Hand-over note, toy robot for a store-chain supplier

I visited a toy company that supplies a large chain of stores. The chain reviews its range every year and asks each time for a new accent colour; the white body stays. They want a remote-controlled toy: a white humanoid in the style of a service robot, with a head and two arms, that rolls on wheels under a skirt. They plan 50,000 a year.

What they need:
- No taller than 400 mm. With its arms hanging, within 320 mm wide and 200 mm deep. At most 1.3 kg.
- It drives at 0.2 m/s or more and turns on the spot, on tables, hard floors and thin mats with 2 mm edges.
- The arms swing by themselves, from a little behind the body to above the shoulder. With 20 g in each hand, they rise from hanging to level within a second.
- Head, forearms and hands can be posed, and stay as set.
- With both loaded arms held out it stays up on a slope of 1 in 10, whichever way it faces, and when it hits something at full speed.
- Children will force a moving arm; that must break nothing. A pull of 70 N on a hand, from any side, must leave nothing bent.
- The eyes light up, it plays songs, and it reacts to a hand held in front of it.
- One hour of play per charge, from a 5 V USB-C lead. It obeys the customer's 2.4 GHz hand-held remote.
- EN 71-1 and EN 62115 apply. The battery may be reached only with a tool, and whatever fastens it must stay with the toy.

The maker moulds and assembles plastic toys. Its people work with power screwdrivers and have no welding equipment. Moulds should open in one straight line; side actions are for places where nothing else works.

The designer's answer:

**What the load cases are**

Three cases size the toy: both loaded arms held out level, which tips it and loads the shoulders; a dead stop at full speed; and a child's 70 N on a jaw tip. I plan for 1.0 kg. With the arms level I estimate the centre of mass 175 mm above the floor and 37 mm behind the front support.

**Standing on four points without rocking**

Two driven wheels under the middle, 130 mm apart, let it turn about its own axis. A caster in front and one behind, each 67.5 mm from the axle, keep it upright. The alternative is three points, with the drive wheels about 40 mm further back. For the same centre of mass the tipping line from roller to tyre would then pass only 20 mm from it, against 27 mm here.

The front caster is as far forward as the tray's floor allows. The controller holds the wheels to 0.21 m/s. In a dead stop the centre of mass can then rise v²/2g = 2.2 mm; to fall, it must rise √(175² + 37²) − 175 = 3.9 mm. At the 0.257 m/s that the motors can give, it could rise 3.4 mm, which leaves only 0.5 mm. With the roller 10 mm further back a rise of 2.1 mm would be enough, and the toy would fall even at 0.21 m/s.

Four rigid supports rock, so the rear caster is sprung. Its spring has a rate of about 0.26 N/mm and is pressed 6 mm: 1.5 N. It can rise 3.5 mm before it stops.

**Two small motors for the floor**

Each wheel has a 130-size motor of 1 mN m at 7,000 rpm. Three spur stages of 4:1 give 64:1, so a 45 mm wheel can turn at 109 rpm, 0.257 m/s. Two stages would give over 1 m/s, and the toy would fall at every skirting board. Each wheel has 0.045 N m; the slope needs 1.0 × 9.81 × 0.1 × 0.0225 / 2 = 0.011 N m.

The gears are alternately PA6 and acetal, so no pair runs on its own material. The acetal gear case and lid are also the bearings of the 3 mm steel axle. Both sides use the same drive, one turned half round.

**Which arm joints get a motor**

A level arm of about 137 g, centred about 75 mm out, with 20 g at 184 mm, asks 0.101 + 0.036 = 0.137 N m of its shoulder. The same motor gives 0.15 N m through 384:1. An elbow motor of 16 g, 73 mm out, would add 0.011 N m and use up nearly all the reserve before it had a gear. So only the shoulders are driven. Neck, elbows, wrists and jaws are moved by hand, and no wire enters an arm.

**Shoulders that a child can force**

A plain spur train would let the arm sink when the current stops. A single-start worm with a lead angle of 4.8 degrees locks itself. It drives a wheel of 24 teeth and two spur stages of 4:1, at 109 deg/s.

A self-locking drive breaks when it is forced, so the output gear drives the arm's root through a toothed clutch. Its spring presses with about 20 N on dogs at 5.95 mm mean radius, with flanks 28 degrees from the axis. With a friction of 0.1 that gives 20 × 5.95 × 2.44 = 290 N mm, and it slips fully at about 0.33 N m. The last gear pair has module 0.8: 0.33 N m is 21 N on a tooth 4.3 mm wide, about 20 MPa. With module 0.5 and the same tooth numbers it would be about 50 MPa.

The acetal root turns on a 16 mm journal and runs on across the upper arm, whose halves close on its square and, 28 mm further out, on its spigot.

**Joints that stay where they are put**

The elbow is two half balls of 13 mm radius. A spring presses a keyed PA6 disc with about 9 N into 18 dogs, so it clicks every 20 degrees and holds about 0.1 N m even with a friction of only 0.1. A level forearm with its load asks about 0.06. The cup is glass-filled PA6, the cap acetal. Their stems are I-beams of 248 mm³: 70 N at the jaw tip, 140 mm from the cup's stem root, puts 40 MPa on it.

Squeezed O-rings hold wrist and neck. A torsion spring shuts the thumb, which is the outer jaw and so opens away from the skirt. The skirt's flanks are flattened where the hands pass. With all fits centred 6.9 mm is free; play takes up to 3.3 mm of it.

**Shells that open from behind**

At 50,000 a year the shells are injection moulded in ABS, which is tough and takes paint. Left and right halves would put a seam down the face and chest. Front and rear halves hide it at the sides, put the screws in the back and let nearly every post lie in the mould's opening direction. Walls are 2 mm, 1.8 in the skirt and the jaws and 1.7 in the waist, thinning to 1.5 in head and arms to save mass.

Everything in the accent colour is a piece of its own, sprayed before assembly; only the inner parts of the elbows and the caster forks get a matching pigment instead. A new colour needs no new mould. Side actions remain where holes or grooves cross the opening direction: the elbow links need two, the cuff three.

**Cell, boards and leads**

A protected 18650 cell of 1,200 mAh lies low in the tray. Its door has a captive M3 screw that goes into a steel nut inside the tray. Switch and USB-C socket sit in a recess of the back, so the toy is charged standing. The main board in the torso carries the motor drivers, sound, charger and 2.4 GHz receiver; small boards serve eyes, chest and hand sensor. Leads pass through the hollow waist and neck, and stops at 45 degrees each way save the eye leads. No two sockets on the main board are alike.

**Putting it together and opening it**

Drives, casters, arms, head and hip are built as units. The torso front then lies face down in a nest. Boards and arms go in from above, then head and base; the leads are plugged in and the back closes with six screws. The back's leads are long enough to plug in with it 90 mm away. For service the same six screws come out.

**Check against the brief**

The model has none of the changes named below yet: it still has the elbow balls of 13 mm radius and the present gearbox posts, drive wheel positions, cell and shoulder motors.

- Size: met; 395 mm tall, 287 wide, 173 deep.
- Mass: about 1.0 kg, an estimate; to be weighed.
- Speed and turning: turning is met. The motors can give 0.257 m/s by calculation, but the 0.21 m/s set for the dead stop is only 5 percent above the need, and the wheels have no speed sensor; to be measured with a full and a nearly empty cell.
- Mat edges of 2 mm: missed with the arms held out. The 12 mm roller needs a push of 1.1 times its load. That is about 2 N with the arms hanging, which the tyres give. With the arms out it is over 6 N, and the tyres, which then carry only about 2.5 N, will slip. Sills and deep carpet are out of reach. A question for the buyer, before the tray's mould is released: is it enough that the toy crosses mat edges with its arms down? If not, the drive wheels must move forward, and the base be laid out anew.
- Arm swing: range met, 30 degrees back to 120 forward. Level takes 0.83 s by calculation at 3.7 V, but the torque reserve is only about 9 percent, and a nearly empty cell turns the motors more slowly; to be tested with one. If it takes over a second, the shoulders need stronger motors.
- Poses: the elbow holds by calculation; neck and wrist friction to be tested.
- Slope of 1 in 10 (5.7 degrees): met by calculation; the worst direction, diagonally forward, tips at about 8 degrees, with the rear caster's 1 mm of drop counted.
- Dead stop: from 0.21 m/s straight ahead it holds by about 1.6 mm of rise on an estimated centre of mass, and a blow on a front corner leaves less still; to be tested.
- Forced arm: the clutch slips at 0.33 N m, or at about 0.44 with a friction of 0.2. That puts 20 to 27 MPa on the last gear's teeth, and moist PA6 yields at about 40; met in the swing direction.
- 70 N on a hand: missed. The elbow balls are hollow for the detent, and I expect their sharpest corners to yield from 55 to 60 N. The same sideways pull puts 14 N m on the gearbox's posts in the torso, which is unproven. Before the arm and torso moulds are released, the balls must grow until they bear 70 N with a reserve; that takes room from the arm shells, and their weight takes some of the shoulders' 9 percent of torque. The posts must be worked out for the 14 N m, pull-tested, and strengthened if they give.
- Eyes and songs: provided. Hand sensing and radio range: to be tested. That it obeys the customer's remote isn't shown yet; the receiver must be matched to that remote's protocol before the main board is released.
- One hour: met in mixed play at 1 A, 1.2 hours. Missed in non-stop dancing, which at 2.1 A lasts about 34 minutes. This stays open: the buyer must say whether the hour includes it. If so, the cell must be an 18650 of over 2,100 mAh.
- USB-C charging: provided.
- EN 71-1 and EN 62115: to be tested. The door needs a tool and keeps its screw.
- Accent colour, no welding: met. Side actions: kept to the pieces that need them.

design.py (build123d, millimetres) builds the pieces and their assembly, and ends with product, the parts list, where each made piece names the folder of its shop programs. Its other words: bodies: what moves as one, the first standing still; joins: how the copies of a body hold; joints: a tree, each at 0 in the pose drawn; stops: copies that meet at the end of a range; couples: gears, screws, belts and cables; followers: pushed along until they touch; rolls: how it runs on the floor; springs: their two ends; cables: drawn only; order: each copy with the way it comes from, and how far; show: about six seconds of the product at work; along: threaded on before the wire is fixed; in_place: wound, tied or threaded where it sits; yearly: how many are made in a year; spec: the ratings, loads, sizes and flows of such a product; turn: leaves its place by turning; drives: what moves each axis; tools: tool points with their payload. Part 1 of 4:

FILE: design.py
"""Remote-controlled humanoid toy robot on a wheeled skirt: moulded shells, two wheel drives, two shoulder drives."""

import math
from functools import cache

from build123d import *


LEFT, RIGHT = 1, -1  # the robot's own sides, along x
FRONT, REAR = -1, 1  # the shell halves, along y
SIDES = (LEFT, RIGHT)
X, Y, Z = Vector(1, 0, 0), Vector(0, 1, 0), Vector(0, 0, 1)

NECK_TURN = -11
SHOULDER_SWING = {LEFT: 30, RIGHT: 10}  # forward from hanging
ELBOW_BEND = {LEFT: 20, RIGHT: 20}

# Ranges
NECK_RANGE, WRIST_RANGE, ELBOW_RANGE, THUMB_RANGE = 45, 90, 80, 30
SHOULDER_BACK, SHOULDER_FORWARD = 30, 120

# Moulding
WALL, SKIRT_WALL, THIN = 2.0, 1.8, 1.5  # head and arm shells have a full wall at the seam and a thin one at the crown
SLOPE = math.tan(math.radians(0.7))  # least draft
PLAY, RUNS = 0.15, 0.2  # beside a trapped piece; on the diameter of a moulded bearing
LIP_HEIGHT, LIP_INSET, GROOVE_INSET = 1.4, 1.1, 0.95  # step joint of the shell halves
ROOT_INSET, THIN_INSET = 1.4, 1.2  # posts and ribs end this far under the skin of a full and of a thin wall
LUG = 2.4  # tongues that the shell screws clamp
POST_FACE = LUG / 2 + 0.02

# Thread-forming screws as (thread, pilot, clearance hole, boss)
BIG, SMALL, TINY = (2.6, 2.1, 2.9, 5.4), (2.2, 1.75, 2.4, 4.6), (2.0, 1.6, 2.1, 4.4)
FILLED_PILOT = 2.25  # for the big screw in glass-filled nylon
WELL_D, WELL_FLOOR = 5.4, 2.0
CORE_PIN, POST_BORE = 10.5, (3.6, 14)  # a core pin's length over its root's diameter; the wide first step in a long post
RIB, LEAD_IN = 0.9, 0.5
WASHER_HEAD_D = 9
BOARD, BOARD_CORNER = 1.6, 2
PIN_D, PIN_RUNS, SHAFT_GRIP = 2.0, 2.12, 1.96  # gear pins and knurled motor shafts; free and pressed bores
KNURL_GRIP = 0.02  # a bore that takes a knurl is this much under size; the crests, 0.2 over size, are left off
DOG, DOG_GAP = 0.8, 0.9  # height of the dogs of clutches and detents, and the gap of two faces that are seated on their flanks

# Head, about the middle of its ball
HEAD_Z, HEAD_R, HEAD_CHIN = 336, 57, -53.8
CHIN_WALL, CHIN_BLEND = 3, (19.5, 19)  # the rim that the neck grips; radius and angle of its run-out into the wall
HEAD_DECK = 50  # flat under the crest
HEAD_SCREWS, HEAD_JOINT_Y = [(side * 30, z) for z in (33, -35) for side in SIDES], -20
VISOR = [(0, -22), (20, -21.5), (34, -19), (40, -11), (41.5, 0), (39, 12), (33.5, 18.5), (25, 19.5), (12, 17.5), (0, 16)]
VISOR_BACK, VISOR_SCREWS = -30, [(0, 22.5), (0, -28.5)]
EYE_X, EYE_SIZE, EYE_TUBE = 19, (20, 14), 13
EYE_BOARD, EYE_BOARD_Y, EYE_BOARD_HOLES = (56, 24), -23, [(0, -8), (0, 8)]
CREST_R, CREST_LIFT, CREST_TILT, CREST_PLANE = 58.7, 0.7, 20, 60
CREST = [(0, -65), (8, -60.5), (18, -44), (29, -18), (38, 8), (41, 38), (28, 68), (0, 78)]  # on a plane that touches the crown
CREST_SCREWS = {half: (0, half * 6) for half in (FRONT, REAR)}  # driven through the neck
EAR_Z, EAR_SEAT, EAR_R, EAR_CAP_R, EAR_CAP_TOP = -1.5, 54, 16.3, 11.5, 11
EAR_COLLAR_R = 22.8  # it backs the ear inside the shell; the lip of the seam stops short of it
NECK_R, NECK_JOURNAL_R, NECK_BORE_R = 17, 14, 11.5
NECK_RING, NECK_SQUEEZE = (28, 2), 0.2  # a soft, greased ring: about 0.17 N m
NECK_FLANGE_R, NECK_LUG_R, NECK_LUG_D = 16.5, 20.5, 6

# Bodies as rows of (height, half width, half depth, fullness)
TORSO = ((162, 35, 29, 2.1), (167, 46, 35.5, 2.2), (177, 54, 38.5, 2.4), (195, 61.5, 41, 2.5), (214, 68.5, 42.3, 2.5),
         (232, 79, 42.5, 2.4), (250, 83, 41, 2.4), (264, 79, 36.5, 2.4), (273, 63, 30.5, 2.4), (280, 38, 22.5, 2.3))
HIP = ((52, 64, 55.5, 2.1), (75, 63.5, 54.5, 2.1), (97, 61.5, 52, 2.1), (124, 56.5, 48, 2.1), (152, 49.5, 43, 2.1), (160, 47.3, 41.4, 2.1))
SKIRT = ((9, 94.3, 86.8, 2.7), (28, 93.3, 85.5, 2.8), (44, 90.5, 78.5, 3.3), (58, 87.5, 63, 3.6), (70, 83, 50.5, 3.3),
         (84, 73, 39.5, 2.6), (96, 60, 29.5, 2.2), (103, 48, 21, 2.1))  # flat in the flanks, where the hands pass
TRAY = ((3.5, 82.5, 75, 2.7), (6.5, 88.5, 81, 2.7), (10, 91.8, 84.3, 2.7), (15, 93.1, 85.5, 2.7), (21, 93.3, 85.7, 2.7))
TRAY_LIP = ((14, 92.2, 84.6, 2.7), (17.5, 91.8, 84.2, 2.7))
WAIST = ((133, 0, 52.1, 44.1), (150, 12, 47.5, 43.2), (153.5, 11.5, 46.5, 42.3), (155.5, 10.5, 45.2, 41), (156, 10.5, 43.8, 39.6),
         (160, 8, 42.3, 38.4), (162.6, 5.8, 40, 36.2), (163, 5.6, 38.8, 34.8), (166, 0, 38.3, 34))  # height, dip in front, half width, half depth

# Torso
TORSO_BOTTOM, TORSO_TOP, TORSO_SIDE, SHOULDER_Z = 166, 279, 73, 246
YOKE, YOKE_PROUD = [(0, 263.5), (14, 264.3), (26, 267.5), (34, 273), (38, 286), (0, 300)], 1.3  # raised collar under the neck
PANEL = [(0, 178), (17, 180), (33, 188), (45, 202), (53, 219), (61, 231), (73, 240), (90, 250), (80, 295), (0, 300)]
FIELD = [(0, 198), (11, 199.5), (19.5, 206.5), (22.5, 218), (23, 235), (25, 250), (33, 262), (42, 274), (50, 292), (0, 310)]
PANEL_STEP = (4, 0.5)  # width and depth of the lowered border along the field
PLATE = [(0, 204), (9, 205), (15, 211), (16.5, 222), (16.5, 236), (15, 247), (9, 253), (0, 254)]
PLATE_PROUD, FRAME_PROUD, FRAME_WIDTH = 2.5, 1.4, 5.2
SLOTS, SLOT_SIZE = [(16.5, 187, 20), (29.5, 196.5, 48), (37, 210, 70), (42.5, 225, 76)], (12, 5)  # x, z, slant
BUTTON_Z, BEZEL_R, BUTTON_R, LAMP_Z = 235, 12.4, 10.4, 211
BEZEL_SEAT, BUTTON_STROKE, BUTTON_PRELOAD = -39.4, 1, 0.3  # together the 1.3 that the switch travels
PANEL_SCREWS, PLATE_SCREWS = [(48, -31, 250), (-48, -31, 250), (0, -35, 187)], [(side * 9, -37, 212) for side in SIDES]
CHEST_BOARD, CHEST_BOARD_AT, CHEST_BOARD_HOLES = (48, 38), (0, -29.9, 224), [(side * 20, BUTTON_Z - 224) for side in SIDES]
MAIN_BOARD, MAIN_BOARD_AT = (50, 80), (0, -14, 220)
MAIN_BOARD_HOLES = [(side * 21, up * 35) for up in (1, -1) for side in SIDES]
SPEAKER_Z, SPEAKER_D, SPEAKER_SEAT, SPEAKER_DEPTH, CLAMP_REACH = 222, 40, 36, 8, 27
SPEAKER_PAD, FOAM_SQUEEZE = (11, 11, 3), 0.3
CLAMP_SEAT = SPEAKER_DEPTH + SPEAKER_PAD[2] * (1 - FOAM_SQUEEZE)
WAIST_TOP_SCREWS, WAIST_LOW_SCREWS, WAIST_BORE = [(side * 30, 178) for side in SIDES], [(side * 30, 126) for side in SIDES], 21
WAIST_PEGS, WAIST_PEG = [(x, 171.5) for x, _ in WAIST_TOP_SCREWS], (1.2, 2.4)  # they line up the waist's lugs before the back is on
FLANK_SCREWS = [(side * 60, 224) for side in SIDES]
PORT_Z, PORT_FLOOR, PORT_SIZE = 183, 36.5, (44, 9)  # recess in the back for the power switch and the charging socket
SWITCH_X, SOCKET_X, FITTING_DEPTH, FITTING_PITCH, SWITCH_STROKE = -13, 13, 7, 16, 3
WAIST_WEB, RUNNER_X, RUNNER = 28, 17, (3, 27, 0.8)  # across each long lug; the ribs on which the torso stands

# Hip and base
HIP_TOP, HIP_DIP, HIP_TAB = 152, 0.34, 12
WAIST_SEATS, WAIST_SEAT = (-19, -9, 9, 19), (1.2, 35, 9)  # ribs under the waist's rim: places; thickness, distance from the seam, height
HIP_POST_BORE = 15  # the wide first step in its posts
HIP_GATE_FLAT = 61.5  # a small flat for the gate at the foot of the seam
WINDOW = [(0, 80), (9, 80.7), (16, 84), (19.5, 91), (17, 95.3), (9, 96), (0, 96)]
PINHOLE_X, PINHOLE_Z, PINHOLE_D = 7, 113, 1.8
WINDOW_BACK, WINDOW_SCREWS, BAFFLE = -41.5, [(side * 13, 102) for side in SIDES], 1.7
SENSOR_Z, EMITTER_X, SENSOR_BOARD, SENSOR_BOARD_Z = 88, 11, (38, 38), 100
BAFFLE_EYES, BAFFLE_TUBE = [(-EMITTER_X, 6.4), (0, 9.6), (EMITTER_X, 6.4)], 12
PANE_INSET = 1.7  # the window's inner face under the hip's skin
SKIRT_SCREWS, SKIRT_OPENING = [(side * 47, 108.5) for side in SIDES], (53, 48.5)
TRAY_BOTTOM, TRAY_RIM = 6, 15
TRAY_FLOOR = TRAY_BOTTOM + WALL
TOWERS = [(side * 79, 0, 59) for side in SIDES] + [(side * 34, end * 67, 35) for end in (FRONT, REAR) for side in SIDES]
CASTER_Y, ROLLER_D, ROLLER_WIDTH, ROLLER_PIN = 67.5, 12, 7, 11
# The greased casters turn on a collar of 3.2 mean radius, inside their trail
CASTER_TRAIL, CASTER_WELL_D, CASTER_TOP, CASTER_STEM, CASTER_COLLAR = 5, 24, 15.6, (5.7, 18), (7, 0.6)
# The rear one is sprung, 1.5 N at rest and 2.4 N at its stop: the base stays on the front one, and the tyres stay loaded over a step of 3
CASTER_DROP, CASTER_RISE, CASTER_SPRING, CASTER_SPRING_LENGTH = 1, 3.5, (0.45, 7, 5, 14), 8
POCKET, POCKET_TOP, CELL, PAD, PAD_CORNER = (70, 22), 28.5, (18.4, 68), (56, 14, 3), 2
CRADLE_X, CELL_PLUG, PLUG_BAY = 30, (25, 9.9, 7), (52, 11, 7.2)  # the cell unplugs at its door
LEAD_HOLE_X, LEAD_HOLE = -21, (8.4, 10.3)  # it passes the Micro-Fit housing of the cell's lead, 7.4 x 9.9
DOOR_SCREW_Y, DOOR_TAB_X, DOOR_CUP = 19, 20, (9.4, 2.4)
DOOR_THREAD, DOOR_SCREW, DOOR_NECK, DOOR_HEAD, DOOR_BORE = 3, 12, (2.2, 7.5), (5.6, 2.4), 3.2  # captive M3 screw
# Its ISO 4032 nut lies inside the tray on a boss, which the screw squeezes between nut and door: 0.5 N m, 830 N, put 7 MPa of shear on it
NUT_FLATS, NUT_HEIGHT, NUT_FLOOR, NUT_BOSS_D, NUT_KEEPER_X = 5.5, 2.4, 6.5, 9, 6.5
POST_RIB = (7.5, 8)  # reach and height of the ribs round the drives' posts

# Arms; the left one is drawn, about the point where its middle meets the shoulder axis
ARM_X, ARM_FACE, COLLAR_R = 100, -20.5, 24.5
UPPER_ARM = ((-73, 6, 24, 10, 2), (-65, -0.5, 28, 17, 2.2), (-50, -10, 29, 22.5, 2.4), (-28, -20, 25.5, 26, 2.5), (-8, -26, 20.5, 26.5, 2.5),
             (6, -25.5, 18, 24.5, 2.4), (16, -21, 13, 17.5, 2.3), (22, -13.5, 5, 9.5, 2.1), (24, -7, -1, 2.8, 2))  # height, inner, outer, half depth, fullness
UPPER_ARM_END, UPPER_ARM_RAKE = -70, 0.28
SHOULDER_CAP_R, SHOULDER_CAP_X = 12, 22.3
# With all fits centred the hands pass the skirt with 6.9 to spare; the play of the shoulder takes 1.6 of it, that of elbow and wrist 1.7 at most
ELBOW, ELBOW_CANT, ELBOW_R = (17, -6, -73), 2, 13
FOREARM_OFFSET, FOREARM_LENGTH, CUFF_LENGTH = (3, 6), 89, 19
FOREARM = ((14, 22.6), (-35, 24.8), (-76, 24.3))  # height and radius of its barrel
BAND_FOOT, BAND_HEIGHT, BAND_SLANT = -12, 9.5, (0.58, 0.33)
BAND_EDGE_R = 1.2
BAND_FLOOR, BAND_END, BAND_SPIGOT_R = -14.5, -31, 20.9
# The stems are I-beams of 248 mm3 sideways: 70 N across the jaw tip put 40 MPa on the cup's and 32 MPa on the cap's
STEM_WIDTH, STEM_THICK, STEM_FLANGE, STEM_WEB, STEM_ROOT_CORE = 12, 12, 2.8, 2, (10.3, 6.8, 3.4)
STEM_ROOT_R, STEM_BLEND = 3, (10.2, 0.25)  # a cone leads the stem's corners into the dome: its radius at the elbow's axis, and its slope
CUP_HOLES, CAP_HOLES, STEM_SCREW = (20, 38), (36, 50), 20  # two screws cross each stem, this far from the elbow
CUP_BULKHEADS, CAP_BULKHEADS, BULKHEAD = (14.4, 20, 40.5), (33.5, 43, 52.5), 1.1  # they carry the stems' sockets
ELBOW_FACE, ELBOW_POST = 0.05, (6.5, 4)  # half the gap between the links; the post on which they turn
ELBOW_LUG, ELBOW_LUG_ANGLE = (9.5, 12.6, 2.9), 30  # radii and height of the stop lug, which bears 3 N m at 31 MPa
DETENTS, DETENT_DOGS, DETENT_FLANK, DETENT_THICK = 18, (7.6, 9.1), 45, 1.5
DETENT_KEY, DETENT_SEAT = (10.2, 3), 9  # reach and width of the disc's two keys; the spring's seat in the cup
DETENT_SPRING = (0.8, 11, 2, 12.2)  # wire, outside, active coils, free length
ARM_SCREW, CUFF_SCREW = (-6, 13.5), (12, -60)
# The root runs on across the upper arm, whose halves close on its square and, 28 further out, on its spigot
ROOT_SPIGOT_D, ROOT_CRADLE_X, ROOT_CRADLE_FOOT = 16.6, 9, -17
HAND = ((-42, -4.5, 4.5, 2.8, 2), (-39.5, -11, 11, 8, 2.1), (-33, -16.3, 16.3, 13, 2.3), (-21, -19.3, 19.3, 16.3, 2.5),
        (-10, -19, 19, 16.5, 2.6), (-4, -16, 16, 14, 2.4), (-1, -11, 11, 10, 2.2))
HAND_TOP, JAW_WALL, JAW_SLIT, JAW_GAP = -3.1, 1.8, 1.3, (-9, -22, -38, 5.2)  # gap: top, middle, bottom, half width
JAW_GROOVE_PITCH, JAW_GROOVE_TOP = 7, -25
WRIST_R, WRIST_FLANGE, WRIST_INSET = 11, 2.2, 3  # the hand sits inboard of the forearm's middle
# The journal has 98 mm3: 70 N on the jaw tip put 27 MPa on its root, without help from the flange. Its tail ends under the screw's washer
WRIST_JOURNAL, WRIST_TAIL, WRIST_ROOT_R = (10, 10), (6.5, 14), 1  # diameter and height of each
WRIST_RING, WRIST_LUG = (WRIST_JOURNAL[0], 2), (8, 10.6, 4, 1.6)  # lug: from, to, width, height
THUMB_PIVOT, THUMB_PIN, THUMB_PIN_D, JAW_SCREWS, WRIST_WEB = (-11, -9), 18, 3, [(side * 5, -13) for side in SIDES], (1, 3)
# The thumb is the outer jaw, and opens away from the skirt. 70 N on its tip put 500 N on its pin; its eye bears 640 N and its cheeks 1000 N
THUMB_EYE_R, THUMB_NOTCH, THUMB_CHEEKS, THUMB_CHEEK_REACH = 3.9, 0.5, ((-4.4, -2.3), (-9, -6.9), (6.9, 9)), (5.5, 4.2)
JAW_WIRE, JAW_COIL_R, JAW_TURNS, JAW_PITCH, JAW_LEG_ANGLE, JAW_LEG, JAW_SPRING_Y = 0.8, 2.1, 4, 0.85, 35, 5.5, 2.8
# The spring's long leg presses with 2.5 to 5.5 N on a ledge of the wrist, and its coil lies in a nest of the thumb
JAW_LONG_LEG, LEG_SEAT, LEG_RAMP, LEDGE = 12.2, (4.5, 5.2), (45, -10.6), 1.3  # seat: length and reach; ramp: angle and foot

# Gearing, greased: 1 mN m gives 0.047 N m at 109 rpm at a wheel (64:1), and 0.15 N m at 109 deg/s at a shoulder (384:1)
FINE, COARSE, PINION_TEETH, WHEEL_TEETH, WORM_WHEEL_TEETH = 0.5, 0.8, 10, 40, 24
SHIFT, BACKLASH = 0.3, 0.16  # in modules
STAGE = WHEEL_TEETH / PINION_TEETH
CENTRES = FINE * (PINION_TEETH + WHEEL_TEETH) / 2
MOTOR_D, MOTOR_FLATS, MOTOR_LENGTH, MOTOR_NOSE, MOTOR_TAIL, MOTOR_SHAFT, MOTOR_TAG_X = 20, 15, 25, (6, 1.6), (10, 2), 9.5, 7.5  # 130 size
CASE_WALL = 1.8

# Wheel drive: x along the train, y up, z out along the axle from the floor of its case
WHEEL_D, WHEEL_RIM_D, TYRE_BORE, TYRE_RIDGE, WHEEL_WIDTH, TRACK = 45, 37, 36, 0.6, 11, 130
DRIVE_X, DRIVE_ROOM, DRIVE_DEPTH = 43, (-11.5, 50.5, 11.2), 12
DRIVE_LID_SCREWS, DRIVE_FEET = [(-9.4, 9.2), (48.4, -9.2)], [(-18, 7), (59.5, 7), (52.5, -18)]  # 60 N on a wheel put 50 N on a foot
DRIVE_PIN, AXLE_D, AXLE_ENDS = 18, 3, (-3.5, 26.5)
AXLE_SEAT_D = 2.7  # under the wheel: its knurl, 2.9 over the crests, passes the lid's bearing
DRIVE_LAYERS = ((0.6, 3.4), (4.0, 6.8), (7.6, 11.2))  # faces of the three large wheels
DRIVE_MOTOR_X = 3 * CENTRES
WHEEL_MIDDLE = TRACK / 2 - DRIVE_X
WHEEL_START = WHEEL_MIDDLE - WHEEL_WIDTH / 2

# Shoulder drive: y up, z out along the shoulder axis from the outer face of its case
GEARBOX_X, GEARBOX_SPLIT, GEARBOX_DEPTH = 51, -14, -21.8
GEARBOX = [(-12, 16.8), (7.5, 16.8), (17.2, 7.6), (26.2, -6.2), (26.2, -17.8), (14.4, -40.4), (-23.6, -40.4), (-23.6, 7)]
GEARBOX_SCREWS, GEARBOX_EARS, GEARBOX_EAR_Z = [(-22.9, -14), (11, -39.8), (20.6, 2)], (24.6, -48.8), -9.5
SECOND_SHAFT, FIRST_SHAFT, GEARBOX_PIN = (16, -12), (8.5, -22), 20
WORM_D, WORM_START, WORM_LENGTH, WORM_LEAD, GEARBOX_MOTOR_X = 6, 3, 9.5, math.pi * FINE, 0.5
WORM_BORE = MOTOR_SHAFT + GEARBOX_MOTOR_X - WORM_START + 0.5
WORM_Y = FIRST_SHAFT[1] - (FINE * WORM_WHEEL_TEETH + WORM_D) / 2
OUTPUT_FACES, SECOND_FACES, FIRST_FACES = (-6.6, -2.3), (-11, -8), (-16, -12)
JOURNAL_D, GEAR_SEAT_D, ROOT_SQUARE, ROOT_HEX, ROOT_END = 16, 9, 16.6, 6, -17.1
ROOT_KEY, HEX_KEY = 10, 2.4  # one corner of the square and one of the hexagon is cut off this far from the axis, so arm and cam fit one way only
CASE_NECK_D = JOURNAL_D + 3.4
# The gear drives the root through dogs; with a friction of 0.1 it starts to back off at 20 N, 0.30 N m, and slips at 22 N, 0.33 N m.
# The arm has no stop that a hand could break.
CLUTCH_TEETH, CLUTCH_DOGS, CLUTCH_FLANK, CLUTCH_R, CLUTCH_BACK, CLUTCH_SKIRT = 12, (4.3, 7.6), 28, 7.5, -8.8, -14.5
CLUTCH_SPRING = (0.9, 9, 4, 15.8)  # wire, outside, active coils, free length
HOME_ANGLE, HOME_SWITCH, HOME_Z, HOME_R = 140, (6.5, 12.8, 5.8), -12.7, 10
# The cam lies evenly about the hanging arm, alike on both sides. It keeps the switch shut from the back of the range to 43 degrees forward.
HOME_LIFT, HOME_DWELL, HOME_PRESSED, HOME_TRAVEL = 1.6, 35, 1.36, 2  # the switch trips at 0.8
HOME_HOLES = [(HOME_R + 4.8, side * 3.25) for side in SIDES]
UPPER_EARS, LOWER_EARS = ([(side * (GEARBOX_X + GEARBOX_EAR_Z), SHOULDER_Z + y) for side in SIDES] for y in GEARBOX_EARS)  # the lower ones have screws of their own
HIP_SCREWS = WAIST_LOW_SCREWS + SKIRT_SCREWS


# ---------------------------------------------------------------- shapes that many pieces use


def sin(degrees):
    return math.sin(math.radians(degrees))


def cos(degrees):
    return math.cos(math.radians(degrees))


def polar(radius, degrees, z=0):
    return Vector(radius * cos(degrees), radius * sin(degrees), z)


def cone(at, way, d, length, lean=1):
    """A round feature of diameter d at its start; it widens (1) or narrows (-1) by the draft, or is straight (0)."""
    plane = Plane(at, z_dir=way)
    return Solid.make_cone(d / 2, d / 2 + lean * SLOPE * length, length, plane) if lean else Solid.make_cylinder(d / 2, length, plane)


def block(x, y, z, way=Z, lean=0):
    """A box over three spans. It has these sizes at the end from which it runs along way, and leans like a cone."""
    spans, axis = [sorted(x), sorted(y), sorted(z)], [abs(v) for v in way].index(1)
    ends, across = spans[axis][::round(sum(way))], [k for k in range(3) if k != axis]
    outlines = []
    for end, grow in zip(ends, (0, lean * SLOPE * abs(ends[1] - ends[0]))):
        corners = [{axis: end, **{k: spans[k][j] + grow * (2 * j - 1) for k, j in zip(across, pick)}} for pick in ((0, 0), (1, 0), (1, 1), (0, 1))]
        outlines.append(Wire.make_polygon([(c[0], c[1], c[2]) for c in corners]))
    return Solid.make_loft(outlines, ruled=True)


def about(middle, size):
    return middle - size / 2, middle + size / 2


ALL = about(0, 700)


def rounded(corners, radius, z0, z1, lean=0):
    """A polygon grown by a radius at z0 and raised to z1."""
    outlines = [Wire.make_polygon([(x, y, z) for x, y in corners]).offset_2d(r) for z, r in ((z0, radius), (z1, radius + lean * SLOPE * abs(z1 - z0)))]
    return Solid.make_loft(outlines, ruled=True)


def oblong(x, y):
    return [(x[0], y[0]), (x[1], y[0]), (x[1], y[1]), (x[0], y[1])]


def mirrored(half):
    return half + [(-x, z) for x, z in half[-2:0:-1]]


def prism(half, y0, y1, grow=0.0, lean=0):
    """A smooth symmetric outline (x, z), grown by grow at y0 and drawn to y1."""
    points, outlines = [Vector(x, 0, z) for x, z in mirrored(half)], []
    normals = [Y.cross((after - p).normalized() + (p - before).normalized()).normalized() for before, p, after in zip(points[-1:] + points, points, points[1:] + points[:1])]
    steps = [0.0]
    for p, after in zip(points, points[1:] + points[:1]):
        steps.append(steps[-1] + (after - p).length)
    for y, out in ((y0, grow), (y1, grow + lean * 1.5 * SLOPE * abs(y1 - y0))):
        outlines.append(Wire([Edge.make_spline([p + n * out + Y * y for p, n in zip(points, normals)], periodic=True, parameters=steps)]))
    return Solid.make_loft(outlines, ruled=True)


def profile(*points):
    """A half section (radius, height) for revolving about z."""
    return Face(Wire.make_polygon([(r, 0, z) for r, z in points]))


def ball(radius, centre=(0, 0, 0), pole=Y):
    return Solid.make_sphere(radius, Plane(centre, z_dir=pole))


def eased(rows, step):
    """Rows at even steps, on curves that pass through the given ones and never overshoot them."""
    spans = [math.hypot(b[0] - a[0], max(abs(v - u) for u, v in zip(a[1:4], b[1:4]))) for a, b in zip(rows, rows[1:])]
    rates = [[(v - u) / h for u, v in zip(a, b)] for a, b, h in zip(rows, rows[1:], spans)]
    slopes = [rates[0], *([2 * p * q / (p + q) if p * q > 0 else 0 for p, q in zip(a, b)] for a, b in zip(rates, rates[1:])), rates[-1]]
    out, count = [], round(sum(spans) / step)
    for i in range(count + 1):
        s, k = i * sum(spans) / count, 0
        while k < len(spans) - 1 and s > spans[k]:
            s, k = s - spans[k], k + 1
        t, h = s / spans[k], spans[k]
        out.append([(1 + 2 * t) * (1 - t) ** 2 * a + t * (1 - t) ** 2 * h * p + t * t * (3 - 2 * t) * b + t * t * (t - 1) * h * q
                    for a, b, p, q in zip(rows[k], rows[k + 1], slopes[k], slopes[k + 1])])
    return out


def loop(points):
    return Wire([Edge.make_spline(points, periodic=True, parameters=list(range(len(points) + 1)))])


@cache
def skin(rows, inset, seam, step):
    """A smooth body lofted through rows, inset under its skin; seam is the bearing at which its sections close."""
    count, grid, sections = 24, [], []
    turns = [seam + 360 * k / count for k in range(count)]
    for z, x0, x1, depth, full in eased([row if len(row) == 5 else (row[0], -row[1], *row[1:]) for row in rows], step):
        reach = [(abs(cos(t)) ** full + abs(sin(t)) ** full) ** (-1 / full) for t in turns]
        grid.append([Vector((x0 + x1) / 2 + (x1 - x0) / 2 * r * cos(t), depth * r * sin(t), z) for t, r in zip(turns, reach)])
    for i, ring in enumerate(grid):
        below, above = grid[max(i - 1, 0)], grid[min(i + 1, len(grid) - 1)]
        points = [p - (ring[(k + 1) % count] - ring[k - 1]).cross(above[k] - below[k]).normalized() * inset for k, p in enumerate(ring)]
        if i in (0, len(grid) - 1):
            points = [Vector(p.X, p.Y, sum(q.Z for q in points) / count) for p in points]
        sections.append(loop(points))
    return Solid.make_loft(sections)


def flats(x, z, inset, half):
    """The drafted flat faces that bound one shell half."""
    lead = 12
    grow = lead * SLOPE - inset
    return block((x[0] - grow, x[1] + grow), (-half * lead, half * 90), (z[0] - grow, z[1] + grow), Y * half, -1)


def beyond(half, y=0):
    return block(ALL, (y, half * 200), ALL)


def half_shell(body, half, hollow=None):
    """The front or rear half of a hollow body; the rear one's lip enters a step in the front one."""
    with BuildPart() as shell:
        add(body(0, half) & beyond(half))
        if half == REAR:
            add(body(LIP_INSET, half) & beyond(REAR, -LIP_HEIGHT))
        else:
            add(body(GROOVE_INSET, half) & beyond(REAR, -LIP_HEIGHT - 0.1), mode=Mode.SUBTRACT)
        add(hollow or body(WALL, half), mode=Mode.SUBTRACT)
    return shell.part


def light_shell(body, half):
    """A half shell whose core stands deeper, so that the wall thins toward the crown."""
    return half_shell(body, half, Pos(Y * half * (WALL - THIN)) * body(WALL, half))


def pilot(at, way, screw, depth):
    return cone(at, way, screw[1], depth, -1)


def add_posts(places, way, inside, screw=BIG, depth=None, bore=0):
    """Screw bosses that run from their faces along way into the wall. Without a depth they are cored down to it; bore: the length of a wide first step."""
    add([inside & cone(at, way, screw[3], 70) for at in places])
    reach = CORE_PIN * (POST_BORE[0] if bore else screw[1]) - bore
    add([pilot(at, way, screw, depth) if depth else inside & pilot(Vector(at) + way * bore, way, screw, reach) for at in places], mode=Mode.SUBTRACT)
    if bore:
        add([cone(at, way, POST_BORE[0], bore, -1) for at in places], mode=Mode.SUBTRACT)


def well(at, way, grow=0.0):
    """The hole in which a shell screw sinks; grown, it reaches into the well's wall and floor."""
    return cone(Vector(at) + way * (WELL_FLOOR - grow), way, WELL_D + 2 * grow, 90)


def add_wells(places, way, inside):
    """Tubes that run from their floors along way out through the wall."""
    add([inside & cone(at, way, WELL_D + 2 * THIN, 90) for at in places])
    add([well(at, way) for at in places], mode=Mode.SUBTRACT)
    add([cone(at, way, BIG[2], 3, 0) for at in places], mode=Mode.SUBTRACT)


def add_stays(places, half, inside):
    """Ribs that tie long bosses and wells to the side wall."""
    add([inside & block((x, 5 * x), (half * 3, half * 60), about(z, RIB), Y * half, 1) for x, z in places])


def add_gussets(places, half, inside, drop):
    """Upright ribs that stiffen long bosses and wells against a pull along the body."""
    add([inside & block(about(x, RIB), (half * 3, half * 60), (z, z - drop), Y * half, 1) for x, z in places])


def add_fixings(places, half, inside, bore=0):
    """Bosses in a front half, wells in a rear one."""
    if half == FRONT:
        add_posts(places, -Y, inside, bore=bore)
    else:
        add_wells(places, Y, inside)


def beside_lugs(places, half, y=0):
    return [(x, y + half * POST_FACE, z) for x, z in places]


def lug_slope(distance):
    """A lug's thickness this far from its screw, toward its root."""
    return about(0, LUG + 2 * SLOPE * distance)


def cross_hole(x, z, length=12):
    return cone((x, -length / 2, z), Y, BIG[2], length, 0)


def teeth(module, count, shift, z):
    """Involute teeth of 20 degrees at height z; one stands on x."""
    def involute(angle):
        return math.tan(angle) - angle

    pressure, pitch = math.radians(20), module * count / 2
    base, root, tip = pitch * math.cos(pressure), pitch - module * (1.25 - shift), pitch + module * (min(shift, 0.2) + 1)
    thick = module * (math.pi / 2 + 2 * shift * math.tan(pressure) - BACKLASH / 2)

    def flank(r, turn, hand):
        return polar(r, turn + hand * math.degrees(thick / 2 / pitch + involute(pressure) - involute(math.acos(base / max(r, base)))), z)

    foot, edges = max(root, base), []
    for turn in (360 * k / count for k in range(count)):
        for hand in (-1, 1):
            edges.append(Edge.make_three_point_arc(*(flank(r, turn, hand) for r in (foot, (foot + tip) / 2, tip))))
            if foot > root:
                edges.append(Edge.make_line(flank(root, turn, hand), flank(foot, turn, hand)))
        edges += [Edge.make_line(flank(tip, turn, -1), flank(tip, turn, 1)), Edge.make_line(flank(root, turn, 1), flank(root, turn + 360 / count, -1))]
    return Face(Wire(edges))


def add_wheel(module, faces, count=WHEEL_TEETH, shift=-SHIFT):
    extrude(teeth(module, count, shift, faces[0]), amount=faces[1] - faces[0], dir=Z)


def add_pinion(module, faces):
    add_wheel(module, faces, PINION_TEETH, SHIFT)


def add_bore(d, faces):
    """A gear's bore, with a lead-in at each end."""
    low, high, r = *faces, d / 2
    revolve(profile((0, low), (r + 0.2, low), (r, low + 0.3), (r, high - 0.3), (r + 0.2, high), (0, high)), Axis.Z, mode=Mode.SUBTRACT)


def add_dogs(count, radii, flank, z, way, start):
    """A ring of ramped dogs on the face at z; flank is their angle to the axis."""
    rate, outlines = math.degrees(math.tan(math.radians(flank)) * 2 / sum(radii)), []
    for rise in (0, DOG):
        angle, inner, outer = 90 / count - 0.08 + rate * (DOG_GAP / 2 - rise), radii[0], radii[1] - rise / 5
        outlines.append(Wire.make_polygon([polar(r, hand * angle, z + way * rise) for r, hand in ((inner, -1), (outer, -1), (outer, 1), (inner, 1))]))
    with PolarLocations(0, count, start_angle=start):
        add(Solid.make_loft(outlines, ruled=True))


def coil(spring, length):
    """A coil spring, drawn as a tube of its fitted length."""
    wire, outer = spring[:2]
    with BuildPart() as part:
        with BuildSketch():
            Circle(outer / 2)
            Circle(outer / 2 - wire, mode=Mode.SUBTRACT)
        extrude(amount=length)
    return part.part


def foam_pad(long, wide, thick):
    with BuildPart() as part:
        with BuildSketch():
            RectangleRounded(long, wide, PAD_CORNER)
        extrude(amount=thick)
    return part.part


def meshing(wheel_turn, pinion_at, wheel_at):
    """How far a pinion is turned when its teeth lie in the gaps of its wheel."""
    bearing = math.degrees(math.atan2(wheel_at[1] - pinion_at[1], wheel_at[0] - pinion_at[0]))
    return bearing - (wheel_turn - bearing - 180 - 180 / WHEEL_TEETH) * STAGE


def board(size, holes, d=SMALL[2]):
    with BuildPart() as part:
        with BuildSketch():
            RectangleRounded(*size, BOARD_CORNER)
            with Locations(*holes):
                Circle(d / 2, mode=Mode.SUBTRACT)
        extrude(amount=BOARD)
    return part.part


def rod_section(d, ends):
    (low, high), r = ends, d / 2
    return [(0, low), (r - 0.25, low), (r, low + 0.4), (r, high - 0.4), (r - 0.25, high), (0, high)]


def rod(d, ends):
    """A length of wire with a lead-in at each end."""
    with BuildPart() as part:
        revolve(profile(*rod_section(d, ends)), Axis.Z)
    return part.part


def other_hand(shape):
    with BuildPart() as part:
        add(shape)
        mirror(about=Plane.YZ, mode=Mode.REPLACE)
    return part.part


# ---------------------------------------------------------------- head


@cache
def head_body(inset, half):
    return ball(HEAD_R - inset, pole=Z) & flats(ALL, (HEAD_CHIN, HEAD_DECK), inset, half)


def head_hollow(half):
    rim = cone(-Y * half * WALL, Y * half, 2 * (HEAD_R - WALL), 2 * HEAD_R, -1)
    (radius, angle), floor = CHIN_BLEND, HEAD_CHIN + CHIN_WALL
    far = Vector(radius, floor) + polar(HEAD_R, angle)
    bowl = Solid.revolve(profile((0, floor), (radius, floor), (far.X, far.Y), (far.X, HEAD_R), (0, HEAD_R)).rotate(Axis.Z, -90 * half), 360, Axis.Z)
    return ball(HEAD_R - THIN) & rim & flats(ALL, (floor - WALL, HEAD_DECK), WALL, half) & bowl


def on_ear(side):
    return Plane((side * EAR_SEAT, 0, EAR_Z), x_dir=Y * side, z_dir=X * side)


def ear_pocket(side, half):
    """The groove that traps an ear ring's flange."""
    section = profile((0, -3), (7, -3), (7, -0.7), (EAR_R + 1.3, 0), (EAR_R + 1.3, 1.75), (EAR_R + PLAY, 1.9), (EAR_R + PLAY, 5), (0, 5))
    return on_ear(side) * Solid.revolve(section.rotate(Axis.Z, 90 + 90 * side * half), 360, Axis.Z)


def neck_hole():
    return cone((0, 0, HEAD_CHIN - 2), Z, 2 * (NECK_JOURNAL_R + PLAY), 6, 0)


def neck_key_way():
    return block(about(0, 4.4), (-10, -NECK_R - PLAY), about(HEAD_CHIN + 0.5, 6.5), -Y, -1)


def crest_notch(half):
    x, y = CREST_SCREWS[half]
    return block(about(x, BIG[3] + 0.7), (-2 * half, y), about(HEAD_DECK, 7), Y * half, -1).fuse(cone((x, y, HEAD_DECK - 3.5), Z, BIG[3] + 0.4, 7, 0))


def head_half(half):
    with BuildPart() as part:
        add(half_shell(head_body, half, head_hollow(half)))
        for side in SIDES:
            collar = profile((0, -1.2), (7, -1.9), (EAR_COLLAR_R, -2.7), (20.6, -1.3), (19.6, 2.2), (18.6, 3.2), (0, 4.4))
            if half == REAR:
                add(on_ear(side) * cone((0, 0, -8), Z, 2 * EAR_COLLAR_R + 1, 12, 0) & beyond(FRONT), mode=Mode.SUBTRACT)
            add(on_ear(side) * Solid.revolve(collar.rotate(Axis.Z, 90 + 90 * side * half), 360, Axis.Z) & beyond(half))
            add(ear_pocket(side, half), mode=Mode.SUBTRACT)
        add([neck_hole(), crest_notch(half)], mode=Mode.SUBTRACT)
        add_fixings([(x, HEAD_JOINT_Y, z) for x, z in HEAD_SCREWS], half, ball(HEAD_R - THIN_INSET, pole=Z))
    return part.part


def visor_prism(grow):
    return prism(VISOR, -HEAD_R - 1, VISOR_BACK, grow - 0.2, 1)


def make_head_front():
    with BuildPart() as part:
        add(head_half(FRONT))
        add(visor_prism(0), mode=Mode.SUBTRACT)
        add_posts([(x, VISOR_BACK - THIN, z) for x, z in VISOR_SCREWS], -Y, ball(HEAD_R - THIN_INSET, pole=Z))
        add(neck_key_way(), mode=Mode.SUBTRACT)
    return part.part


def make_head_rear():
    return head_half(REAR)


def add_visor_tabs(y):
    for x, z in VISOR_SCREWS:
        add(block(about(x, 9), y, (z + math.copysign(3.6, z), z - math.copysign(7, z))))
        add(cone((x, y[0], z), Y, BIG[2], THIN, 0), mode=Mode.SUBTRACT)


def make_visor():
    with BuildPart() as part:
        add(visor_prism(-PLAY) & ball(HEAD_R - 0.1, pole=Z))
        add_visor_tabs((VISOR_BACK - THIN, VISOR_BACK))
        add(prism(VISOR, -HEAD_R, VISOR_BACK + 1, -WALL, 1) & ball(HEAD_R - WALL, pole=Z), mode=Mode.SUBTRACT)
    return part.part


def eye_tube(side, grow, y0, y1, lean):
    ends = ((y0, grow), (y1, grow + lean * 2 * SLOPE * abs(y1 - y0)))
    return Solid.make_loft([Wire([Edge.make_ellipse(EYE_SIZE[0] / 2 + g, EYE_SIZE[1] / 2 + g, Plane((side * EYE_X, y, 0), x_dir=X, z_dir=Y))]) for y, g in ends], ruled=True)


def make_eye_mask():
    with BuildPart() as part:
        add(prism(VISOR, VISOR_BACK, VISOR_BACK + THIN))
        add_visor_tabs((VISOR_BACK, VISOR_BACK + THIN))
        add([eye_tube(side, THIN, VISOR_BACK, VISOR_BACK - EYE_TUBE, -1) for side in SIDES])
        add([eye_tube(side, 0, VISOR_BACK + WALL, VISOR_BACK - EYE_TUBE - 1, -1 / 2) for side in SIDES], mode=Mode.SUBTRACT)
        for x, z in EYE_BOARD_HOLES:
            add(cone((x, EYE_BOARD_Y - BOARD, z), -Y, SMALL[3], EYE_BOARD_Y - BOARD - VISOR_BACK))
            add(pilot((x, EYE_BOARD_Y - BOARD, z), -Y, SMALL, 6), mode=Mode.SUBTRACT)
    return part.part


def make_eye_board():
    return board(EYE_BOARD, EYE_BOARD_HOLES)


def crest_foot(y):
    return HEAD_DECK - WALL - abs(y) * SLOPE - 0.05


def make_crest():
    crown = Plane(Rot(CREST_TILT, 0, 0) * Pos(0, 0, CREST_PLANE))
    outline = [crown.from_local_coords((x, y, 0)) for x, y in mirrored(CREST)]
    with BuildPart() as part:
        add(Solid.make_loft([loop([p * reach for p in outline]) for reach in (0.4, 1.1)], ruled=True))
        add(ball(CREST_R, (0, 0, CREST_LIFT), X), mode=Mode.INTERSECT)
        add(ball(HEAD_R + PLAY, pole=X), mode=Mode.SUBTRACT)
        add_posts([(x, y, crest_foot(y)) for x, y in CREST_SCREWS.values()], Z, ball(HEAD_R + 1, pole=X), BIG, 9)
    return part.part


def make_ear_ring():
    with BuildPart() as part:
        with BuildSketch(Plane.XZ):
            with BuildLine():
                Polyline((EAR_CAP_R + 1, 6.5), (EAR_CAP_R + PLAY, 6.2), (EAR_CAP_R + PLAY, 4.3), (13.3, 4.3), (14.4, 2.8), (14.4, 0),
                         (EAR_R + 1.1, 0), (EAR_R + 1, 1.6), (EAR_R, 1.6), (EAR_R - 0.1, 3.6))
                RadiusArc((EAR_R - 0.1, 3.6), (EAR_CAP_R + 1, 6.5), -4)
            make_face()
        revolve(axis=Axis.Z)
    return part.part


def make_ear_cap():
    with BuildPart() as part:
        with BuildSketch(Plane.XZ):
            with BuildLine():
                rim = (EAR_CAP_R - 0.1, EAR_CAP_TOP - 1)
                Polyline((0, EAR_CAP_TOP), (0, EAR_CAP_TOP - 1.7), (EAR_CAP_R - 3, EAR_CAP_TOP - 2.3), (EAR_CAP_R - 1.6, EAR_CAP_TOP - 3.7), (EAR_CAP_R - 1.5, 2.8),
                         (EAR_CAP_R - 0.1, 2.2), (EAR_CAP_R, -0.1), (13.1, -0.1), (12.9, 4.2), (EAR_CAP_R, 4.2), rim)
                TangentArc((0, EAR_CAP_TOP), rim, tangent=(1, 0))
            make_face()
            fillet(vertices().sort_by_distance((*rim, 0))[0], 2.5)
        revolve(axis=Axis.Z)
    return part.part


NECK_TOP = HEAD_Z + HEAD_CHIN - TORSO_TOP  # the neck's heights count from the torso's top
NECK_FLANGE = -WALL - (1 - NECK_SQUEEZE) * NECK_RING[1] - NECK_JOURNAL_R * SLOPE / 2
NECK_FOOT = NECK_FLANGE - 3.2


def neck_bore(length):
    return cone((0, 0, NECK_FOOT - 2), Z, 2 * NECK_BORE_R, length)


def make_neck():
    low, high, fall = NECK_FOOT, NECK_TOP + CHIN_WALL + WALL + 0.2, 0.2
    with BuildPart() as part:
        revolve(profile((0, low - 0.9), (NECK_FLANGE_R, low + fall), (NECK_FLANGE_R, NECK_FLANGE - 0.13), (NECK_JOURNAL_R, NECK_FLANGE), (NECK_JOURNAL_R, 0.02), (NECK_R, fall),
                        (NECK_R, NECK_TOP - fall), (NECK_JOURNAL_R, NECK_TOP - 0.02), (NECK_JOURNAL_R, NECK_TOP + CHIN_WALL + 0.25), (NECK_R, NECK_TOP + CHIN_WALL + 0.45),
                        (NECK_R, high - fall), (0, high + 0.9)), Axis.Z)
        add(block(about(0, 4), (-NECK_BORE_R - 1, -NECK_R + 0.3), (NECK_TOP - 0.6, NECK_TOP + CHIN_WALL + 0.8), -Y, -1))  # key in the head
        add(block(about(0, NECK_LUG_D), (NECK_BORE_R + 1, NECK_LUG_R), (low + 0.1, NECK_FLANGE - 0.3), Y, -1))  # stop lug
        add(cone((0, NECK_LUG_R, low + 0.25), Z, NECK_LUG_D - 0.25, NECK_FLANGE - low - 0.7, 0))
        add(neck_bore(20), mode=Mode.SUBTRACT)
    return part.part


# ---------------------------------------------------------------- torso, about the floor under it


def torso_skin(inset, half=FRONT):
    return skin(TORSO, inset, -90 * half, 7)


@cache
def torso_body(inset, half):
    return torso_skin(inset, half) & flats(about(0, 2 * TORSO_SIDE), (TORSO_BOTTOM, TORSO_TOP), inset, half)


def torso_openings():
    """Half bores for the neck, the gear cases and the waist, and slots for the waist's lugs."""
    return [cone((0, 0, TORSO_TOP - 4), Z, 2 * (NECK_JOURNAL_R + PLAY), 6, 0), cone((0, 0, TORSO_BOTTOM - 1), Z, WAIST_BORE + 2 * THIN + 2 * PLAY, 5, 0),
            *(cone((side * (TORSO_SIDE - 4), 0, SHOULDER_Z), X * side, CASE_NECK_D + 0.4, 5, 0) for side in SIDES),
            *(block(about(x, 10.6), about(0, 3.2), (TORSO_BOTTOM - 1, TORSO_BOTTOM + 4)) for x, _ in WAIST_TOP_SCREWS)]


def add_runners(half):
    """Level ribs under the drafted floor, so that the torso can't rock on the waist."""
    width, length, height = RUNNER
    level = block(ALL, ALL, (TORSO_BOTTOM, TORSO_BOTTOM + height))
    add([level & block(about(side * RUNNER_X, width), (0, half * length), about(TORSO_BOTTOM, 4), Y * half, -1) for side in SIDES])


def torso_fixings(half):
    return beside_lugs(UPPER_EARS + WAIST_TOP_SCREWS, half) + beside_lugs(FLANK_SCREWS, FRONT)


def trim_socket(at, grow=0.0):
    """The cup that takes a boss of the chest trim."""
    return cone(Vector(at) + Y * grow, -Y, SMALL[3] + 0.3 + 2 * grow, 16)


def button_pocket(grow=0.0):
    return cone((0, BEZEL_SEAT + grow, BUTTON_Z), -Y, 2 * (BEZEL_R + 1.8 + grow), 10)

def make_torso_front():
    inside = torso_body(ROOT_INSET, FRONT)
    with BuildPart() as part:
        add(half_shell(torso_body, FRONT))
        frame = prism(PLATE, -36, -50, FRAME_WIDTH, -1) - prism(PLATE, -35, -51, PLAY, 1)
        add((frame & torso_skin(-FRAME_PROUD)) - torso_skin(1))
        yoke = prism(YOKE, -8, -45, 0, -1) & flats(ALL, (TORSO_BOTTOM, TORSO_TOP - 0.4), 0, FRONT)
        add((yoke & torso_skin(-YOKE_PROUD)) - torso_body(1, FRONT))
        add(torso_openings(), mode=Mode.SUBTRACT)
        add_runners(FRONT)
        add_stays(FLANK_SCREWS + LOWER_EARS + WAIST_TOP_SCREWS, FRONT, inside)
        add_gussets(WAIST_TOP_SCREWS, FRONT, inside, 13)
        add([inside & block(about(x, WAIST_PEG[0]), (LUG / 2, -60), about(z, WAIST_PEG[1]), -Y, 1) for x, z in WAIST_PEGS])
        add_fixings(torso_fixings(FRONT) + beside_lugs(LOWER_EARS, FRONT), FRONT, inside, POST_BORE[1])
        add_posts([(x, MAIN_BOARD_AT[1], MAIN_BOARD_AT[2] + z) for x, z in MAIN_BOARD_HOLES], -Y, inside, SMALL)
        add_posts([(x, CHEST_BOARD_AT[1] - BOARD, CHEST_BOARD_AT[2] + z) for x, z in CHEST_BOARD_HOLES], -Y, inside, SMALL, 6)
        add([inside & button_pocket(THIN), *(inside & trim_socket(at, THIN) for at in PANEL_SCREWS + PLATE_SCREWS)])
        add([button_pocket(), *(trim_socket(at) for at in PANEL_SCREWS + PLATE_SCREWS)], mode=Mode.SUBTRACT)
        add([cone(at, Y, SMALL[2], WALL, 0) for at in PANEL_SCREWS + PLATE_SCREWS], mode=Mode.SUBTRACT)
        add([cone((0, -46, z), Y, d, 9, 0) for z, d in ((BUTTON_Z, 6), (LAMP_Z, 4))], mode=Mode.SUBTRACT)
    return part.part


FITTING_SEATS = [(x + end * FITTING_PITCH / 2, PORT_FLOOR - FITTING_DEPTH, PORT_Z) for x in (SWITCH_X, SOCKET_X) for end in (-1, 1)]


def port_recess(grow=0.0):
    return block(about(0, PORT_SIZE[0] + 2 * grow), (PORT_FLOOR - grow, PORT_FLOOR + 10), about(PORT_Z, PORT_SIZE[1] + 2 * grow), Y, 1)


def make_torso_rear():
    inside = torso_body(ROOT_INSET, REAR)
    stop = NECK_LUG_R * sin(NECK_RANGE) + NECK_LUG_D / 2
    with BuildPart() as part:
        add(half_shell(torso_body, REAR))
        add(torso_openings(), mode=Mode.SUBTRACT)
        add_runners(REAR)
        add_stays(FLANK_SCREWS + WAIST_TOP_SCREWS, REAR, inside)
        add_gussets(WAIST_TOP_SCREWS, REAR, inside, 13)
        add_fixings(torso_fixings(REAR), REAR, inside)
        add(inside & port_recess(THIN))
        add_posts(FITTING_SEATS, Y, inside, SMALL, 5.9)
        add(port_recess(), mode=Mode.SUBTRACT)
        with BuildSketch(Plane.XZ.offset(-PORT_FLOOR)):
            with Locations((SWITCH_X, PORT_Z)):
                Rectangle(3.6 + SWITCH_STROKE, 3.6)
            with Locations((SOCKET_X, PORT_Z)):
                SlotOverall(9.4, 3.8)
        extrude(amount=WALL, mode=Mode.SUBTRACT)
        add([inside & block((side * stop, side * (stop + 2.2)), (11, 45), (TORSO_TOP - 7.4, TORSO_TOP), Y, 1) for side in SIDES])  # end stops of the neck
        seat = cone((0, SPEAKER_SEAT - 4, SPEAKER_Z), Y, SPEAKER_D + 3.4, 14)
        add((seat - cone((0, SPEAKER_SEAT, SPEAKER_Z), -Y, SPEAKER_D + 0.3, 5) - cone((0, SPEAKER_SEAT - 1, SPEAKER_Z), Y, SPEAKER_D - 2, 14, -1)) & inside)
        add_posts([(0, SPEAKER_SEAT - CLAMP_SEAT, SPEAKER_Z + up * CLAMP_REACH) for up in (1, -1)], Y, inside, SMALL, 6)
        grille = [polar(5 * ring, 60 * k / max(ring, 1)) for ring in range(4) for k in range(max(6 * ring, 1))]
        add([cone((p.X, SPEAKER_SEAT + 1, SPEAKER_Z + p.Y), Y, 2.2, 10, 0) for p in grille], mode=Mode.SUBTRACT)
    return part.part


def add_trim_bosses(places, proud):
    add_posts(places, -Y, torso_skin(0.9 - proud), SMALL, 5.6)


def make_chest_panel():
    with BuildPart() as part:
        add(torso_skin(-WALL) & block(about(0, 2 * TORSO_SIDE), (0, -60), (PANEL[0][1] - 0.1, TORSO_TOP + 10), -Y, -1))
        add(prism(PANEL, 2, -50, 0.7, -1), mode=Mode.INTERSECT)
        add(prism(FIELD, 3, -51, -0.8, 1), mode=Mode.SUBTRACT)
        add(prism(FIELD, 4, -52, PANEL_STEP[0] - 0.8, 1) - torso_skin(PANEL_STEP[1] - WALL), mode=Mode.SUBTRACT)
        add(torso_skin(-PLAY), mode=Mode.SUBTRACT)
        with BuildSketch(Plane.XZ.offset(30)):
            for x, z, slant in SLOTS:
                for side in SIDES:
                    with Locations((side * x, z)):
                        RectangleRounded(*SLOT_SIZE, 1.8, rotation=side * slant)
        extrude(amount=20, mode=Mode.SUBTRACT)
        add_trim_bosses(PANEL_SCREWS, WALL)
    return part.part


def bezel_hole():
    return cone((0, -38, BUTTON_Z), -Y, 2 * (BEZEL_R + 0.1), 12)


def make_chest_plate():
    with BuildPart() as part:
        add(prism(PLATE, -36, -50, 0, -1) & torso_skin(-PLATE_PROUD))
        add(torso_skin(-PLAY), mode=Mode.SUBTRACT)
        add(cone((0, BEZEL_SEAT - THIN, BUTTON_Z), -Y, 2 * (BEZEL_R + 1.5), 8) & torso_skin(-1))  # clamps the bezel's flange
        add(bezel_hole(), mode=Mode.SUBTRACT)
        add(ball(4, (0, -47.6, LAMP_Z), Z), mode=Mode.SUBTRACT)  # the lamp glows through this dimple
        add_trim_bosses(PLATE_SCREWS, PLATE_PROUD)
    return part.part


BUTTON_FLANGE = (BUTTON_STROKE + 0.3, BUTTON_STROKE + 1.6)  # bezel and button count from the bezel's seat
BUTTON_STEM = CHEST_BOARD_AT[1] - BOARD - 5 + BUTTON_PRELOAD - BEZEL_SEAT


def make_bezel():
    with BuildPart() as part:
        revolve(profile((BUTTON_R + 0.9, 0), (BEZEL_R + 1.6, 0), (BEZEL_R + 1.6, THIN), (BEZEL_R, THIN), (BEZEL_R - 0.1, 5.7), (BEZEL_R - 0.7, 6.4),
                        (BUTTON_R + 0.6, 6.4), (BUTTON_R + 0.1, 5.9), (BUTTON_R + 0.2, BUTTON_FLANGE[1]), (BUTTON_R + 0.9, BUTTON_FLANGE[1])), Axis.Z)
    return part.part


def make_button():
    low, high = BUTTON_FLANGE
    with BuildPart() as part:
        with BuildSketch(Plane.XZ):
            with BuildLine():
                Polyline((0, 9), (0, -BUTTON_STEM), (1.5, -BUTTON_STEM), (1.65, 7.2), (5, 6.5), (BUTTON_R - 1.6, 4.8), (BUTTON_R - 1.5, low),
                         (BUTTON_R + 0.7, low), (BUTTON_R + 0.7, high), (BUTTON_R, high), (BUTTON_R - 0.1, 6))
                TangentArc((0, 9), (BUTTON_R - 0.1, 6), tangent=(1, 0))
            make_face()
        revolve(axis=Axis.Z)
    return part.part


def make_chest_board():
    return board(CHEST_BOARD, CHEST_BOARD_HOLES)


def make_main_board():
    return board(MAIN_BOARD, MAIN_BOARD_HOLES)


def make_speaker_clamp():
    with BuildPart() as part:
        with BuildSketch():
            SlotCenterToCenter(2 * CLAMP_REACH, 9, rotation=90)
            Circle(8)
            with GridLocations(0, 2 * CLAMP_REACH, 1, 2):
                Circle(SMALL[2] / 2, mode=Mode.SUBTRACT)
        extrude(amount=THIN)
        add(block(about(0, 1.2), about(0, 2 * CLAMP_REACH - 9), (THIN, THIN + 2.5)))
    return part.part


def make_speaker_pad():
    return foam_pad(*SPEAKER_PAD)


# ---------------------------------------------------------------- waist and hip, about the floor under them


def waist_body(inset):
    rows = [(z - inset * (0.6 if dip else 1), dip, w - 0.85 * inset, d - 0.85 * inset) for z, dip, w, d in (WAIST if not inset else [WAIST[k] for k in (0, 1, 4, 7, 8)])]
    return Solid.make_loft([loop([(w * cos(t), d * sin(t), z - dip * sin(t) ** 2) for t in range(90, 450, 15)]) for z, dip, w, d in rows], ruled=True)


def make_waist():
    bottom, _, _, depth = WAIST[0]
    with BuildPart() as part:
        add(waist_body(0))
        add(block(about(0, HIP_TAB), (-depth + 1.6, -depth - 2.4), (bottom, bottom + 4.6), Z, -1))  # key in the hip's rim
        add(waist_body(WALL), mode=Mode.SUBTRACT)
        add(cone((0, 0, TORSO_BOTTOM), Z, WAIST_BORE + 2 * THIN, 2.8, 0))
        add(cone((0, 0, TORSO_BOTTOM - 3), Z, WAIST_BORE, 7, -1), mode=Mode.SUBTRACT)
        for x, z in WAIST_TOP_SCREWS:
            add(block(about(x, 10), lug_slope(z - TORSO_BOTTOM), (TORSO_BOTTOM, z + 4), Z, -1))
        for x, z in WAIST_LOW_SCREWS:
            add(block(about(x, 9), lug_slope(-4.5), (z - 4.5, TORSO_BOTTOM - 1), Z, 1))
            add(block(about(x, 1), about(0, WAIST_WEB), (bottom + 1, TORSO_BOTTOM - 1), Z, 1))
        add([cross_hole(x, z) for x, z in WAIST_TOP_SCREWS + WAIST_PEGS + WAIST_LOW_SCREWS], mode=Mode.SUBTRACT)
    return part.part


def hip_body(inset, half):
    return skin(HIP, inset, -90 * half, 12)


def skirt_body(inset, seam=90):
    return skin(SKIRT, inset, seam, 7)


def under_hip_rim(half):
    corners = [(-half * 10, HIP_TOP + 10 * HIP_DIP), (half * 70, HIP_TOP - 70 * HIP_DIP), (half * 70, 30), (-half * 10, 30)]
    return Solid.extrude(Face(Wire.make_polygon([(-90, y, z) for y, z in corners])), X * 180)


def waist_seat(x, half):
    """The waist stands on these ribs and its lugs only pull: a push of 27 N on the head puts 13 MPa on them."""
    thick, start, height = WAIST_SEAT
    rim = WAIST[0][0]
    return block(about(x, thick), (half * start, half * 60), (rim - height, rim + 1), Y * half, 1) & block(ALL, ALL, (0, rim))


def hip_half(half):
    inside = hip_body(ROOT_INSET, half)
    with BuildPart() as part:
        add(half_shell(hip_body, half))
        add(under_hip_rim(half) & flats(about(0, 2 * HIP_GATE_FLAT), ALL, 0, half), mode=Mode.INTERSECT)
        add(skirt_body(-2 * PLAY, -90 * half), mode=Mode.SUBTRACT)
        add_stays(WAIST_LOW_SCREWS, half, inside)
        add_gussets(WAIST_LOW_SCREWS, half, inside, 18)
        add([inside & waist_seat(x, half) for x in WAIST_SEATS])
        add_gussets(SKIRT_SCREWS, half, inside, SKIRT_SCREWS[0][1] - WAIST_LOW_SCREWS[0][1])
        add_fixings(beside_lugs(HIP_SCREWS, half), half, inside, HIP_POST_BORE)
    return part.part


def window_prism(grow):
    return prism(WINDOW, -56, WINDOW_BACK, grow, 1)


def make_hip_front():
    with BuildPart() as part:
        add(hip_half(FRONT))
        add(window_prism(0), mode=Mode.SUBTRACT)
        add(block(about(0, HIP_TAB + 2 * PLAY), (-40, -50), (WAIST[0][0] - PLAY, HIP_TOP)), mode=Mode.SUBTRACT)
        add([cone((side * PINHOLE_X, -44, PINHOLE_Z), -Y, PINHOLE_D, 8, 0) for side in SIDES], mode=Mode.SUBTRACT)
        add_posts([(x, WINDOW_BACK - THIN, z) for x, z in WINDOW_SCREWS], -Y, hip_body(ROOT_INSET, FRONT), BIG, 5.7)
    return part.part


def make_hip_rear():
    return hip_half(REAR)


def add_window_tabs(y):
    for x, z in WINDOW_SCREWS:
        add(block(about(x, 7), y, (z + 3.5, z - 7.3)))
        add(cone((x, y[0], z), Y, BIG[2], WALL, 0), mode=Mode.SUBTRACT)


def make_sensor_window():
    with BuildPart() as part:
        add(window_prism(-PLAY) & hip_body(0.2, FRONT))
        add_window_tabs((WINDOW_BACK - THIN, WINDOW_BACK))
        add(prism(WINDOW, -56, WINDOW_BACK + 1, -PLAY - 1.3, 1) & hip_body(PANE_INSET, FRONT), mode=Mode.SUBTRACT)
    return part.part


def baffle_bores():
    return [cone((x, WINDOW_BACK + BAFFLE, SENSOR_Z), -Y, d, BAFFLE + BAFFLE_TUBE, -1) for x, d in BAFFLE_EYES]
